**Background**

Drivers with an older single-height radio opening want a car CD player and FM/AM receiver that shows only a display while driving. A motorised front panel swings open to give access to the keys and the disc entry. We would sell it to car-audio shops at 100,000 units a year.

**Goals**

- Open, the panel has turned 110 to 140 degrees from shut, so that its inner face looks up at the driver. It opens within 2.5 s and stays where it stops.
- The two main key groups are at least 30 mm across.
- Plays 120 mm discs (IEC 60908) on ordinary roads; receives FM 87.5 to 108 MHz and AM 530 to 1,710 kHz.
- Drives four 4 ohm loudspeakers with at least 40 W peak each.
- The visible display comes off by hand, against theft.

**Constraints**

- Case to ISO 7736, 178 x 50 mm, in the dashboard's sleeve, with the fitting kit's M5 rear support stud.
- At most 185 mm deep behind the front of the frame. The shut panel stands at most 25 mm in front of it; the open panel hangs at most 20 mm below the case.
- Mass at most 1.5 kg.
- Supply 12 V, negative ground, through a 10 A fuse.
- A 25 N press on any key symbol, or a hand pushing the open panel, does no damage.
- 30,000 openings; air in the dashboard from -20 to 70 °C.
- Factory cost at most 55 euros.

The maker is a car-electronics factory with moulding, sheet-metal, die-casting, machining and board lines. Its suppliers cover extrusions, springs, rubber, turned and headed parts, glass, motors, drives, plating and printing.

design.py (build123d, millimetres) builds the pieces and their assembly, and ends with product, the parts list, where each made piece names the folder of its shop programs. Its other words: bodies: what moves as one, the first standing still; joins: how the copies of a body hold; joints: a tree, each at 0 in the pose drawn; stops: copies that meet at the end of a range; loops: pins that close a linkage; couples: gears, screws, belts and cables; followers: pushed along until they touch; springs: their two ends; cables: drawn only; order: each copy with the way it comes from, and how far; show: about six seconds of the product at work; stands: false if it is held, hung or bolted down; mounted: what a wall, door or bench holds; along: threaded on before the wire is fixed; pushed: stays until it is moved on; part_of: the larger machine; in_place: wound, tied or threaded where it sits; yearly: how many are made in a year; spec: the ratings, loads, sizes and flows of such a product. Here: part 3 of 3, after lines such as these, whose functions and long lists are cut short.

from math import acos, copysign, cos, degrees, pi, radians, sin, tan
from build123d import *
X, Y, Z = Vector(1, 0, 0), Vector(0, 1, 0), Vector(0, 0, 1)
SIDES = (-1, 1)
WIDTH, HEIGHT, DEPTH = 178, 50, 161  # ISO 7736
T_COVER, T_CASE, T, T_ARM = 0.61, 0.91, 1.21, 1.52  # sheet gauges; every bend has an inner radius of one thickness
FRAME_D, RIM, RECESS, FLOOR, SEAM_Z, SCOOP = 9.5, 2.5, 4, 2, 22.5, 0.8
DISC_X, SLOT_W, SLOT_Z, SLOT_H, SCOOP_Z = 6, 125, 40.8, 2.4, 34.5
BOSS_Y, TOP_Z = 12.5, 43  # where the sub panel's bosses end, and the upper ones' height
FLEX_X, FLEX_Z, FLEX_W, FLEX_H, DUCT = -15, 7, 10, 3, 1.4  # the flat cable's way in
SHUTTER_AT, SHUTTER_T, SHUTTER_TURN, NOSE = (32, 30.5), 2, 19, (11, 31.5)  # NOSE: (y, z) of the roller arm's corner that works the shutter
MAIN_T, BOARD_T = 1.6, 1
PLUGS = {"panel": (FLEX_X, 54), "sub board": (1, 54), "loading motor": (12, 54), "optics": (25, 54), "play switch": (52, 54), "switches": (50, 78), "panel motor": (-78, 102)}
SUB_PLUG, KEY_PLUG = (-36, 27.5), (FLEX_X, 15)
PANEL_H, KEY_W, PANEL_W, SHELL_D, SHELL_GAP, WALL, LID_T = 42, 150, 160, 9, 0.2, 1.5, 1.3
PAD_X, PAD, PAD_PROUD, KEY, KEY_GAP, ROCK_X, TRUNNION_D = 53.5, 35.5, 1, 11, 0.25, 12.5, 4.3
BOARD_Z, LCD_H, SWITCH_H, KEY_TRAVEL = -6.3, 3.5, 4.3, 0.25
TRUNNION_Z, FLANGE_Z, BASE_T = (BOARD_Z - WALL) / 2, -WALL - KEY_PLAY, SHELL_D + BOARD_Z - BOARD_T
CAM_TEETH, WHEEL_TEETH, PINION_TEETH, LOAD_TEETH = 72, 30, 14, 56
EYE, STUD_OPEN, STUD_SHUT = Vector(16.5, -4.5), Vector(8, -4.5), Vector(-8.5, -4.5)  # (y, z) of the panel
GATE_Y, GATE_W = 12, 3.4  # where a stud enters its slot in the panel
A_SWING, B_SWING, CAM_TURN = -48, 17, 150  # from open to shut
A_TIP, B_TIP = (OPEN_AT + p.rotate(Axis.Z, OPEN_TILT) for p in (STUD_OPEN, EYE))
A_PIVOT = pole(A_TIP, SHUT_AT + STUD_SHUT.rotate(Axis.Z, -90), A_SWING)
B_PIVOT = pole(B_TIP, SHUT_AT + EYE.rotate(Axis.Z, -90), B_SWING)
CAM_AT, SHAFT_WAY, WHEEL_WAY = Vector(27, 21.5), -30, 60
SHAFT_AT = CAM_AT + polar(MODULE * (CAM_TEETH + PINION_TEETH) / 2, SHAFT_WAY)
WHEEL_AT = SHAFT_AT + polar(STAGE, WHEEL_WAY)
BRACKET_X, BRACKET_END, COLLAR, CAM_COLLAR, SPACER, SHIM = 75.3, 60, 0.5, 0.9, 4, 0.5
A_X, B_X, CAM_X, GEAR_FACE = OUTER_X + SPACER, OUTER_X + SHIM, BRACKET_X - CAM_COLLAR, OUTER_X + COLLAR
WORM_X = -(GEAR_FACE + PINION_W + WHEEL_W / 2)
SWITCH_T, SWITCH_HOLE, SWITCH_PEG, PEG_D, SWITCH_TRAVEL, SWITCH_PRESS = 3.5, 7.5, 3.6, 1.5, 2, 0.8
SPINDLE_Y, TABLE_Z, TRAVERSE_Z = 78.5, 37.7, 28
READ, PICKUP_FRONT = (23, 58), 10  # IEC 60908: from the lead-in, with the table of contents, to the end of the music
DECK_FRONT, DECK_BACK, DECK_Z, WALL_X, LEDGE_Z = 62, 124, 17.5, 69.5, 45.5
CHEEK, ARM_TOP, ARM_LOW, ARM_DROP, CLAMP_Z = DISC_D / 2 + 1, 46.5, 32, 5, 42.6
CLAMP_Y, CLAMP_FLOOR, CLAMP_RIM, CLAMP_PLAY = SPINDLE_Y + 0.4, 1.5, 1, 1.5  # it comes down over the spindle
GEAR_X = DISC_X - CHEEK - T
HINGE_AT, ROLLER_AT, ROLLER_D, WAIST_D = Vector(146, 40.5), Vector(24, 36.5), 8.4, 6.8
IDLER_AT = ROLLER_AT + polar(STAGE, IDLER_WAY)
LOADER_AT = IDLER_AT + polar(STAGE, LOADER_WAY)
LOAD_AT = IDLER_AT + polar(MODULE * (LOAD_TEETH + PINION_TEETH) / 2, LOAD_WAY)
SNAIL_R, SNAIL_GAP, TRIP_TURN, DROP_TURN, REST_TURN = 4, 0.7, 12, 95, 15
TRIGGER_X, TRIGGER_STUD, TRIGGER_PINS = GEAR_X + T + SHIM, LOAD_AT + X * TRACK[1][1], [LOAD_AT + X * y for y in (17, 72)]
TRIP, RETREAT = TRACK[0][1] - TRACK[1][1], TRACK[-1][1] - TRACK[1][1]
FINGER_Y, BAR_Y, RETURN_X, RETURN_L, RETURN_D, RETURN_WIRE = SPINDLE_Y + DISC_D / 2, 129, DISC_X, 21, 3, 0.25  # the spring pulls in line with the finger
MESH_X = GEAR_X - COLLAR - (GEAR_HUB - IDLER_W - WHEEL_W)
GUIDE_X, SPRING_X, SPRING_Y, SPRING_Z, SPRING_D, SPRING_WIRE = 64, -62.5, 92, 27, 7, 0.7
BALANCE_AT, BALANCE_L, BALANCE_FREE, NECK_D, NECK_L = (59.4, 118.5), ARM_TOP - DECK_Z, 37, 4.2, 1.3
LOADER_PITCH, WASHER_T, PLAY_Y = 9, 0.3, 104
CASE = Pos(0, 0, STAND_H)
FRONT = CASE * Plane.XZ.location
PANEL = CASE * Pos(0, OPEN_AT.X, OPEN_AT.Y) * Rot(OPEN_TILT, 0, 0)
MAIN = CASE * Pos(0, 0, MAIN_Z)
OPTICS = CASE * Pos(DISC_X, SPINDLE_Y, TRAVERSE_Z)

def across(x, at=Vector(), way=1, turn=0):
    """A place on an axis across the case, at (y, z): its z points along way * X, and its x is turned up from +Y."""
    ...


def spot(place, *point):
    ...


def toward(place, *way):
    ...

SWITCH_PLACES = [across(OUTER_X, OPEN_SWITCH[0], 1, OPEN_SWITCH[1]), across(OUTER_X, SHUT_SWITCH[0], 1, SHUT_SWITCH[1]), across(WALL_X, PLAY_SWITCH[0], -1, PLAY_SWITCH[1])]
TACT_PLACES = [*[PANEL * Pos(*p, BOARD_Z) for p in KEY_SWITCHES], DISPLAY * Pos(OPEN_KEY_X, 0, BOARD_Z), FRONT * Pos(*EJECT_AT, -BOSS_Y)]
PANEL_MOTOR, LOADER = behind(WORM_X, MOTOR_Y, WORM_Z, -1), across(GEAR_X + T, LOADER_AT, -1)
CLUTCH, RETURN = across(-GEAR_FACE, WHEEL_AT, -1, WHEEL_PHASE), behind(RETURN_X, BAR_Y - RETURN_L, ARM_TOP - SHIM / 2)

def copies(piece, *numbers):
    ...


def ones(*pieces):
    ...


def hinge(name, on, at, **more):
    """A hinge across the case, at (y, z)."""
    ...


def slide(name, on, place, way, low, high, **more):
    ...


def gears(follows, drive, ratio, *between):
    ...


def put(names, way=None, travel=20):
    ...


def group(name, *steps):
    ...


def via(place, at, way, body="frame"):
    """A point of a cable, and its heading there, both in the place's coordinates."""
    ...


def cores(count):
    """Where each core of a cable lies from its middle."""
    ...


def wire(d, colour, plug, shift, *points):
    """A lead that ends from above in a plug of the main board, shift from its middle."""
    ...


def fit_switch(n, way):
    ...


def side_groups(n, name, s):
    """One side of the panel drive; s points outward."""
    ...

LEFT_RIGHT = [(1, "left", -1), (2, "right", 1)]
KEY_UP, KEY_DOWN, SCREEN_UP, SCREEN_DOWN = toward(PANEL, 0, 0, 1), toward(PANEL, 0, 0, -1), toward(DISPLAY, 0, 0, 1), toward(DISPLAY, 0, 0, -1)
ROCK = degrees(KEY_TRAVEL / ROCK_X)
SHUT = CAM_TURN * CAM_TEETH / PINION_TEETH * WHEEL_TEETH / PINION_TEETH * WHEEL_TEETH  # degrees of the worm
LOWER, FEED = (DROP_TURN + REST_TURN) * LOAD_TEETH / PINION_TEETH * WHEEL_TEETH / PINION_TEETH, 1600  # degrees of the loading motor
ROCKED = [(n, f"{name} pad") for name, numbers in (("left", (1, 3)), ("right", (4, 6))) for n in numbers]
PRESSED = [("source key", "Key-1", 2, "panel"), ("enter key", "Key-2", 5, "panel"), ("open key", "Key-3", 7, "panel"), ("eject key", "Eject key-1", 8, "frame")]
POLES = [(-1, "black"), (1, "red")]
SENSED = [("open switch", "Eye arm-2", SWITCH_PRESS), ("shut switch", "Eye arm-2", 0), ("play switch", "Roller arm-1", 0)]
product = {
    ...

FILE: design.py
    "bodies": {
        "frame": ["Chassis-1"],
        "worm": ["Worm-1"],
        "worm wheel": ones("Worm wheel", "Clutch pinion", "Clutch spring", "Clutch ring"),  # as one until the clutch slips
        "cross shaft": ["Cross shaft-1", "Shaft gear-1", "Shaft clip-5", *copies("Pinion", 1, 2)],
        **{f"{name} cam": [f"{name.title()} cam-1"] for n, name, s in LEFT_RIGHT},
        **{f"{name} stud arm": [f"Stud arm-{n}", *copies("Long stud", n, n + 2)] for n, name, s in LEFT_RIGHT},
        **{f"{name} eye arm": [f"Eye arm-{n}", f"Short stud-{n}"] for n, name, s in LEFT_RIGHT},
        "panel": [*ones("Key face", "Key base", "Key board", "Key window", "Small LCD", "Spring contacts", "Display shell", "Display back", "Display board", "Display window", "Main LCD"),
                  *copies("Pivot screw", 1, 2), *copies("Clamp diodes", 1, 2), *copies("Tact switch", *range(1, 8)), *copies("Tapping screw", *range(7, 17), 22, 23)],  # the display also pulls off by hand
        **{f"{name} pad": [f"Rocker pad-{n}"] for n, name, s in LEFT_RIGHT},
        **{f"button {n}": [f"Tact button-{n}"] for n, pad in ROCKED},
        **{name: [key, f"Tact button-{n}"] for name, key, n, on in PRESSED},
        **{name: [f"Plunger-{n}"] for n, (name, *_) in enumerate(SENSED, 1)},
        "roller arm": [*ones("Roller arm", "Loading motor", "Loading pin"), "Gear pin-2", *copies("Bush", 3, 4), *copies("Pin clip", 4, 5), *copies("Motor screw", 3, 4), *copies("Motor washer", 1, 2),
                       *copies("B pivot", 5, 6, 7), *copies("Shim", 3, 4)],
        "trigger": ["Trigger-1", "Long stud-5"],
        "shutter": ["Shutter-1"],
        "clamp": ones("Clamp", "Keeper"),
        "loader": ["Loading shaft-1", "Pinion-4", "Push-on ring-1"],
        "idler": ["Reduction gear-1"],
        "roller": ["Roller shaft-1", "Roller-1", "Pinion-3", "Shaft clip-6"],
        "loading cam": ["Loading cam-1"],
        "spindle": ones("Turntable", "Magnet"),
        "sled": ["Pick-up-1"],
        "disc": ["Disc-1"],
    },
    "joins": [
        *[[f"{pin}-{n}", f"{name.title()} bracket-1", "stake"] for pin in ("A pivot", "B pivot", "Cam pin") for n, name, s in LEFT_RIGHT],
        *[[f"Long stud-{n + k}", f"Stud arm-{n}", "stake"] for n in (1, 2) for k in (0, 2)],
        *[[f"Short stud-{n}", f"Eye arm-{n}", "stake"] for n in (1, 2)],
        *[[f"B pivot-{n}", host, "stake"] for n, host in enumerate(ones("Left bracket", "Right bracket", *3 * ["Roller arm"]), 3)], ["Long stud-5", "Trigger-1", "stake"],
        ["Gear pin-1", "Left bracket-1", "stake"], ["Gear pin-2", "Roller arm-1", "stake"], ["Loading pin-1", "Roller arm-1", "stake"], ["Thrust stud-1", "Deck frame-1", "stake"],
        *[[f"Switch rivet-{n}", host, "stake"] for n, host in enumerate(ones("Right bracket", "Right bracket", "Deck frame"), 1)],
        *[[f"Bush-{n}", host, "press"] for n, host in enumerate(ones("Left bracket", "Right bracket", "Roller arm", "Roller arm"), 1)],
        *[[f"Pinion-{n}", shaft, "press"] for n, shaft in enumerate(ones("Cross shaft", "Cross shaft", "Roller shaft", "Loading shaft"), 1)],
        ["Shaft gear-1", "Cross shaft-1", "press"], ["Push-on ring-1", "Loading shaft-1", "press"], ["Roller-1", "Roller shaft-1", "overmould"],
        ["Clutch ring-1", "Clutch pinion-1", "press"], *[[bumper, "Chassis-1", "glue"] for bumper in copies("Bumper", 1, 2)],
        ["Magnet-1", "Turntable-1", "glue"], ["Keeper-1", "Clamp-1", "glue"], ["Key window-1", "Key face-1", "glue"], ["Display window-1", "Display shell-1", "glue"],
        *[[damper, other, "press"] for damper in copies("Damper", 1, 2, 3, 4) for other in ones("Deck frame", "Optical unit")],  # buttoned in; the unit floats on them
        *[[part, "Main board-1", "solder"] for part in ones("Amplifier", "Power socket", "Phono sockets", "Aerial socket", "Tuner", "Wall sensor")],
        *[[part, "Key board-1", "solder"] for part in ones("Small LCD", "Spring contacts", "Clamp diodes") + copies("Tact switch", *range(1, 7))],
        ["Main LCD-1", "Display board-1", "solder"], ["Clamp diodes-2", "Display board-1", "solder"], ["Tact switch-7", "Display board-1", "solder"], ["Tact switch-8", "Sub board-1", "solder"],
        ["Fuse-1", "Power socket-1", "press"],  # spring contacts grip its blades, and it pulls out
        ["Display back-1", "Key base-1", "snap"], ["Chassis-1", "Service stand-1", "rests"],
    ],
    "joints": [
        {"name": "worm", "type": "hinge", "on": "frame", "moves": "worm", "at": spot(PANEL_MOTOR), "axis": [0, 1, 0], "range": [0, SHUT]},
        hinge("worm wheel", "frame", WHEEL_AT, x=WORM_X),
        hinge("cross shaft", "frame", SHAFT_AT, x=0),
        *[hinge(f"{name} cam", "frame", CAM_AT, x=s * CAM_X) for n, name, s in LEFT_RIGHT],
        *[hinge(f"{name} stud arm", "frame", A_PIVOT, x=s * A_X, range=[A_SWING - 0.5, 0]) for n, name, s in LEFT_RIGHT],
        *[hinge(f"{name} eye arm", "frame", B_PIVOT, x=s * B_X, range=[0, B_SWING + 0.5]) for n, name, s in LEFT_RIGHT],
        hinge("panel", "left eye arm", B_TIP, x=-B_X),
        *[{"name": f"{name} pad", "type": "hinge", "on": "panel", "moves": f"{name} pad", "at": spot(PANEL, s * PAD_X, 0, TRUNNION_Z), "axis": toward(PANEL, 0, 1, 0), "range": [-ROCK, ROCK]} for n, name, s in LEFT_RIGHT],  # it rests on its two switches, and the trunnions have play
        *[slide(f"button {n}", "panel", TACT_PLACES[n - 1], (0, 0, -1), 0, KEY_TRAVEL) for n, pad in ROCKED],
        *[slide(name, on, TACT_PLACES[n - 1], (0, 0, -1), 0, KEY_TRAVEL) for name, key, n, on in PRESSED],
        *[slide(name, "frame", place * Pos(0, 0, SWITCH_T / 2), (-1, 0, 0), -pressed, SWITCH_TRAVEL - pressed) for (name, arm, pressed), place in zip(SENSED, SWITCH_PLACES)],
        hinge("roller arm", "frame", HINGE_AT, x=DISC_X, range=[-0.35, ARM_DROP]),
        slide("clamp", "roller arm", CASE * Pos(DISC_X, CLAMP_Y, ARM_TOP), (0, 0, 1), 0, 2.6),  # once lifted free it also spins with the disc
        hinge("loader", "roller arm", LOADER_AT, x=GEAR_X, range=[-LOWER, FEED]),
        hinge("idler", "roller arm", IDLER_AT, x=MESH_X),
        hinge("roller", "roller arm", ROLLER_AT, x=DISC_X),
        hinge("loading cam", "roller arm", LOAD_AT, x=MESH_X, range=[-DROP_TURN - REST_TURN, TRIP_TURN]),
        slide("trigger", "roller arm", across(TRIGGER_X, TRIGGER_PINS[0]), X, TRIP, RETREAT),
        {"name": "shutter", "type": "hinge", "on": "frame", "moves": "shutter", "at": spot(FRONT, *SHUTTER_AT, -BOSS_Y - SHUTTER_T), "axis": [0, 1, 0], "range": [-1.5, SHUTTER_TURN]},
        {"name": "spindle", "type": "hinge", "on": "frame", "moves": "spindle", "at": spot(OPTICS), "axis": [0, 0, 1]},
        slide("sled", "frame", OPTICS * Pos(0, READ[0], -2), (0, 1, 0), 0, READ[1] - READ[0]),
        slide("disc", "frame", CASE * Pos(DISC_X, SPINDLE_Y, SLOT_Z), (0, -1, 0), 0, 185, loose=True),  # the roller feeds it by friction, then lowers it onto the turntable, where it spins
    ],
    "stops": [
        {"joint": "left stud arm", "at": 0, "between": ["Long stud-1", "Left bracket-1"]},
        {"joint": "left eye arm", "at": 0, "between": ["Short stud-1", "Left bracket-1"]},
        *[{"joint": pad, "at": way * ROCK, "between": [f"Rocker pad-{1 + n // 4}", f"Tact button-{n}"]} for (n, pad), way in zip(ROCKED, 2 * SIDES)],
    ],
    "loops": [
        {"between": ["panel", "right eye arm"], "at": spot(across(B_X, B_TIP)), "axis": [1, 0, 0]},
        *[{"between": ["panel", f"{name} stud arm"], "type": "slot", "along": toward(PANEL, 0, 1, 0), "at": spot(across(s * (KEY_W - WALL) / 2, A_TIP)), "axis": [1, 0, 0]} for n, name, s in LEFT_RIGHT],
    ],
    "couples": [
        gears("worm wheel", "worm", 1 / WHEEL_TEETH, "Worm wheel-1", "Worm-1"),
        gears("cross shaft", "worm wheel", -PINION_TEETH / WHEEL_TEETH, "Shaft gear-1", "Clutch pinion-1"),
        *[gears(f"{name} cam", "cross shaft", -PINION_TEETH / CAM_TEETH, f"{name.title()} cam-1", f"Pinion-{n}") for n, name, s in LEFT_RIGHT],
        gears("idler", "loader", -PINION_TEETH / WHEEL_TEETH, "Reduction gear-1", "Pinion-4"),
        gears("roller", "idler", -WHEEL_TEETH / PINION_TEETH, "Pinion-3", "Reduction gear-1"),
    ],
    "followers": [
        *[{"joint": f"left {arm} arm", "between": [stud, "Left cam-1"], "pushed": True} for arm, stud in (("stud", "Long stud-1"), ("eye", "Short stud-1"))],
        {"joint": "loading cam", "between": ["Loading cam-1", "Reduction gear-1"], "pushed": True},
        {"joint": "trigger", "between": ["Long stud-5", "Loading cam-1"], "pushed": True},  # the disc trips it, and its spring turns the cam the last 4 degrees out of mesh
        {"joint": "roller arm", "between": ["Loading cam-1", "Thrust stud-1"], "toward": -1},
        {"joint": "shutter", "between": ["Shutter-1", "Roller arm-1"], "toward": -1},
        {"joint": "clamp", "between": ["Clamp-1", "Turntable-1"], "toward": -1},
        *[{"joint": f"button {n}", "between": [f"Tact button-{n}", f"Rocker pad-{1 + n // 4}"], "toward": -1} for n, pad in ROCKED],
        *[{"joint": name, "between": [f"Plunger-{n}", arm], "toward": -1} for n, (name, arm, pressed) in enumerate(SENSED, 1)],
    ],
    "springs": [{"copy": "Roller spring-1", "from": ["roller arm", spot(CASE, SPRING_X, SPRING_Y, SPRING_Z)], "to": ["frame", spot(CASE, SPRING_X, SPRING_Y, LEDGE_Z - T)]},
                {"copy": "Balance spring-1", "from": ["frame", spot(CASE, *BALANCE_AT, DECK_Z)], "to": ["roller arm", spot(CASE, *BALANCE_AT, ARM_TOP)]},
                {"copy": "Trigger spring-1", "from": ["roller arm", spot(RETURN)], "to": ["trigger", spot(RETURN, 0, 0, RETURN_L)]}],
    "cables": [
        *[{"d": 0.9, "finish": "#b87a2a plastic", "through": [
            via(PANEL, (FLEX_X + k, KEY_PLUG[1], BOARD_Z + 1), Y, "panel"), via(PANEL, (FLEX_X + k, PANEL_H / 2 + 1, BOARD_Z + 1), Y, "panel"),
            via(CASE, (FLEX_X + k, RECESS - 1, FLEX_Z), Y), via(CASE, (FLEX_X + k, BOSS_Y + 4, FLEX_Z), Y), via(CASE, (FLEX_X + k, 34, 12), Y),
            via(MAIN, (FLEX_X + k, PLUGS["panel"][1], 1), Y)]} for k in cores(8)],
        *[wire(0.7, "grey", "sub board", k, via(FRONT, (SUB_PLUG[0] + k, SUB_PLUG[1] - 2, -BOSS_Y - BOARD_T - 1.5), -Y), via(CASE, (SUB_PLUG[0] + k, 15.5, 14), -Z),
               via(CASE, (-30 + k, 24, 4.5), X + Y), via(CASE, (FLEX_X, 34 - k, 4), X), via(CASE, (1 + k, 45, 14), Y + Z)) for k in cores(5)],
        *[wire(0.7, "white", "optics", k, via(OPTICS, (-24.5 + k, 2, -3), -Y - Z), via(CASE, (-18 + k, DECK_FRONT + 2, 20), -Y), via(CASE, (10, 55 + k, 19), X)) for k in cores(8)],
        *[wire(0.8, colour, "panel motor", k / 2, via(PANEL_MOTOR, (0, 5 * k, -29.5), -Z)) for k, colour in POLES],
        *[wire(0.8, colour, "loading motor", k / 2, via(LOADER, (4 * k, 0, -26.5), -Z, "roller arm"), via(CASE, (4 + k, 40, 16), Y)) for k, colour in POLES],
        *[wire(0.8, colour, "switches", shift + k / 2, via(place, (-8.75, 4.5 * k, SWITCH_T / 2), Z), via(CASE, (84 + k / 2, BRACKET_END + 2, 13 + shift), Y), via(CASE, (66, 76 + k / 2, 13 + shift), -X))
          for place, shift in zip(SWITCH_PLACES, SIDES) for k, colour in POLES],
        *[wire(0.8, colour, "play switch", k / 2, via(SWITCH_PLACES[2], (-8.75, 4.5 * k, SWITCH_T / 2), Z), via(CASE, (60 + k / 2, PLAY_Y - 12, 20), -Y), via(CASE, (54 + k / 2, DECK_FRONT, 20), -Y)) for k, colour in POLES],
    ],
    "order": [
        *[step for side in LEFT_RIGHT for step in side_groups(*side)],
        group("shaft", put("Cross shaft-1"), put("Pinion-1", -X), put("Pinion-2", X)),
        group("clutch", put("Clutch pinion-1"), *[put(copy, -X) for copy in ones("Worm wheel", "Clutch spring", "Clutch ring")]),
        group("drive", put("@left drive"), put(ones("Panel motor", "Worm"), -X), put(copies("Motor screw", 1, 2), -Y, 4), put("@shaft", X),
              put("Shaft gear-1", -X), put("@clutch", -X), put("Pin clip-3", -Y, 5), put("@right drive", X), put("Shaft clip-5", Y, 5)),
        group("sub board", put("Sub board-1"), put(["Tact switch-8", "Tact button-8"], -Y)),
        group("sub panel", put("Sub panel-1"), put("Eject key-1", Y), put("@sub board", Y), put(copies("Tapping screw", 5, 6), Y), put("Shutter-1", Y), put("Pivot screw-3", Y)),

        group("main", put("Main board-1"), put(ones("Amplifier", "Power socket", "Phono sockets", "Aerial socket", "Tuner", "Wall sensor"), Z), put("Heat sink-1", Y), put(copies("Amplifier screw", 1, 2), -Y),
              put(copies("Tapping screw", *range(17, 22)), Y)),
        group("roller", put("Roller shaft-1"), {"put": ["Roller-1"], "in_place": "poured"}),  # injected round its shaft in the mould
        group("clamp", put("Clamp-1"), put("Keeper-1", Z)),
        group("trigger", put("Trigger-1"), put("Long stud-5", -X)),
        group("arm", put("Roller arm-1"), put(["Gear pin-2", "Loading pin-1"], -X),
              put("Shim-3", X), put("Shim-4", -Z), {"put": ["@trigger"], "path": [[10, 0, 0], [0, 0, -30]]}, put(copies("B pivot", 5, 6), X), put("B pivot-7", -Z), put("Trigger spring-1", Z),
              put(ones("Loading motor", "Loading shaft"), X), put(copies("Motor washer", 1, 2), -X), put(copies("Motor screw", 3, 4), -X),
              put("@roller", Z), put("Bush-3", -X), put("Bush-4", X), put(copies("Pinion", 3, 4), -X), put("Reduction gear-1", -X), put("Pin clip-4", -Y, 5),  # a thin clamp holds the motor's shaft while its pinion is pressed on
              put("Shaft clip-6", -Y, 5), put("Push-on ring-1", -X), put("Loading cam-1", -X), put("Pin clip-5", -Y, 5), put("@clamp", Z)),
        group("deck", put("Deck frame-1"), put("Thrust stud-1", X), *fit_switch(3, -X), put(copies("Damper", 1, 2, 3, 4), Z),
              put(ones("Optical unit", "Turntable", "Pick-up"), Z, 30), put("Magnet-1", Z), {"put": ["@arm"], "path": [[0, 0, -1.1], [0, 23, 0], [0, 0, 35]]}, put("Hinge rod-1", X, 150), put(copies("Shaft clip", 1, 2, 3, 4), Y, 5),
              put("Roller spring-1", Y, 10), put("Balance spring-1", Y, 10), put("Disc guide-1", Z), put(copies("Short screw", 5, 6), Z)),
        group("key board", put("Key board-1"), put("Small LCD-1", KEY_UP), put("Clamp diodes-1", KEY_UP), put("Spring contacts-1", KEY_DOWN), *[put([f"Tact switch-{n}", f"Tact button-{n}"], KEY_UP) for n in range(1, 7)]),
        group("key panel", put("Key face-1"), put(["Key window-1", *copies("Rocker pad", 1, 2)], KEY_DOWN), put(copies("Key", 1, 2), KEY_DOWN), put("@key board", KEY_DOWN),
              put("Key base-1", KEY_DOWN), put(copies("Tapping screw", *range(7, 13), 22, 23), KEY_DOWN)),
        group("display board", put("Display board-1"), put("Main LCD-1", SCREEN_UP), put("Clamp diodes-2", SCREEN_UP), put(["Tact switch-7", "Tact button-7"], SCREEN_UP)),
        group("display", put("Display shell-1"), put(["Display window-1", "Key-3"], SCREEN_DOWN), put("@display board", SCREEN_DOWN), put("Display back-1", SCREEN_DOWN),
              put(copies("Tapping screw", 13, 14, 15, 16), SCREEN_DOWN)),
        put("Chassis-1"), put(copies("Bumper", 1, 2), Z, 55), put("@drive", Z, 60), put(copies("Short screw", 1, 2, 3, 4), -Z), put("@sub panel", -Y, 40), put(copies("Tapping screw", 1, 2, 3, 4), Y, 10),
        put("@main", Z, 60), put(copies("Screw", 1, 2, 3, 4), Y), put("@deck", Z, 60), put(copies("Deck screw", 1, 2, 3, 4), -Z),
        {"put": ["@key panel"], "path": [toward(PANEL, 0, STUD_OPEN.X - GATE_Y, 0), toward(PANEL, 0, 0, 30)]}, put("Pivot screw-1", -X), put("Pivot screw-2", X),
        {"put": ["@display"], "path": [toward(PANEL, 0, 0, -2.6), toward(PANEL, 0, -0.7, -0.4), toward(PANEL, 0, -50, 0)]},

        {"put": ["Top cover-1"], "path": [[0, 3, 0], [0, 0, 15]]}, put(copies("Screw", 5, 6), Y), put("Fuse-1", Y), put("Disc-1", -Y, 145), put("Service stand-1", -Z),
    ],
    "show": [{"move": {"eject key": KEY_TRAVEL}, "seconds": 0.3}, {"move": {"eject key": 0, "disc": 100, "loader": FEED}, "seconds": 0.7}, {"move": {"disc": -0.6 * TRIP, "loader": 0}, "seconds": 0.7},
             {"move": {"worm": SHUT}, "seconds": 1.5}, {"light": True, "seconds": 1.8}],
    "spec": {"size": [WIDTH, None, None], "grams": 1350, "volts": 12, "watts": 100, "mates": [["Heat sink-1", "M5"]],
             "work": [{"drive": "worm", "by": "motor", "out": "left cam", "travel": CAM_TURN, "newtons": 150, "rated": 3},  # both motors as the bridges limit them
                      {"drive": "loader", "by": "motor", "out": "roller arm", "travel": ARM_DROP, "newtons": 700, "rated": 30}],
             "loads": [{"on": "Rocker pad-2", "newtons": 30, "way": KEY_DOWN}]},
    "stands": False,
    "mounted": ["Chassis-1"],  # in the dashboard's sleeve, and by a stud in the rear wall; the stand only props it for service
    "part_of": "car dashboard",
}
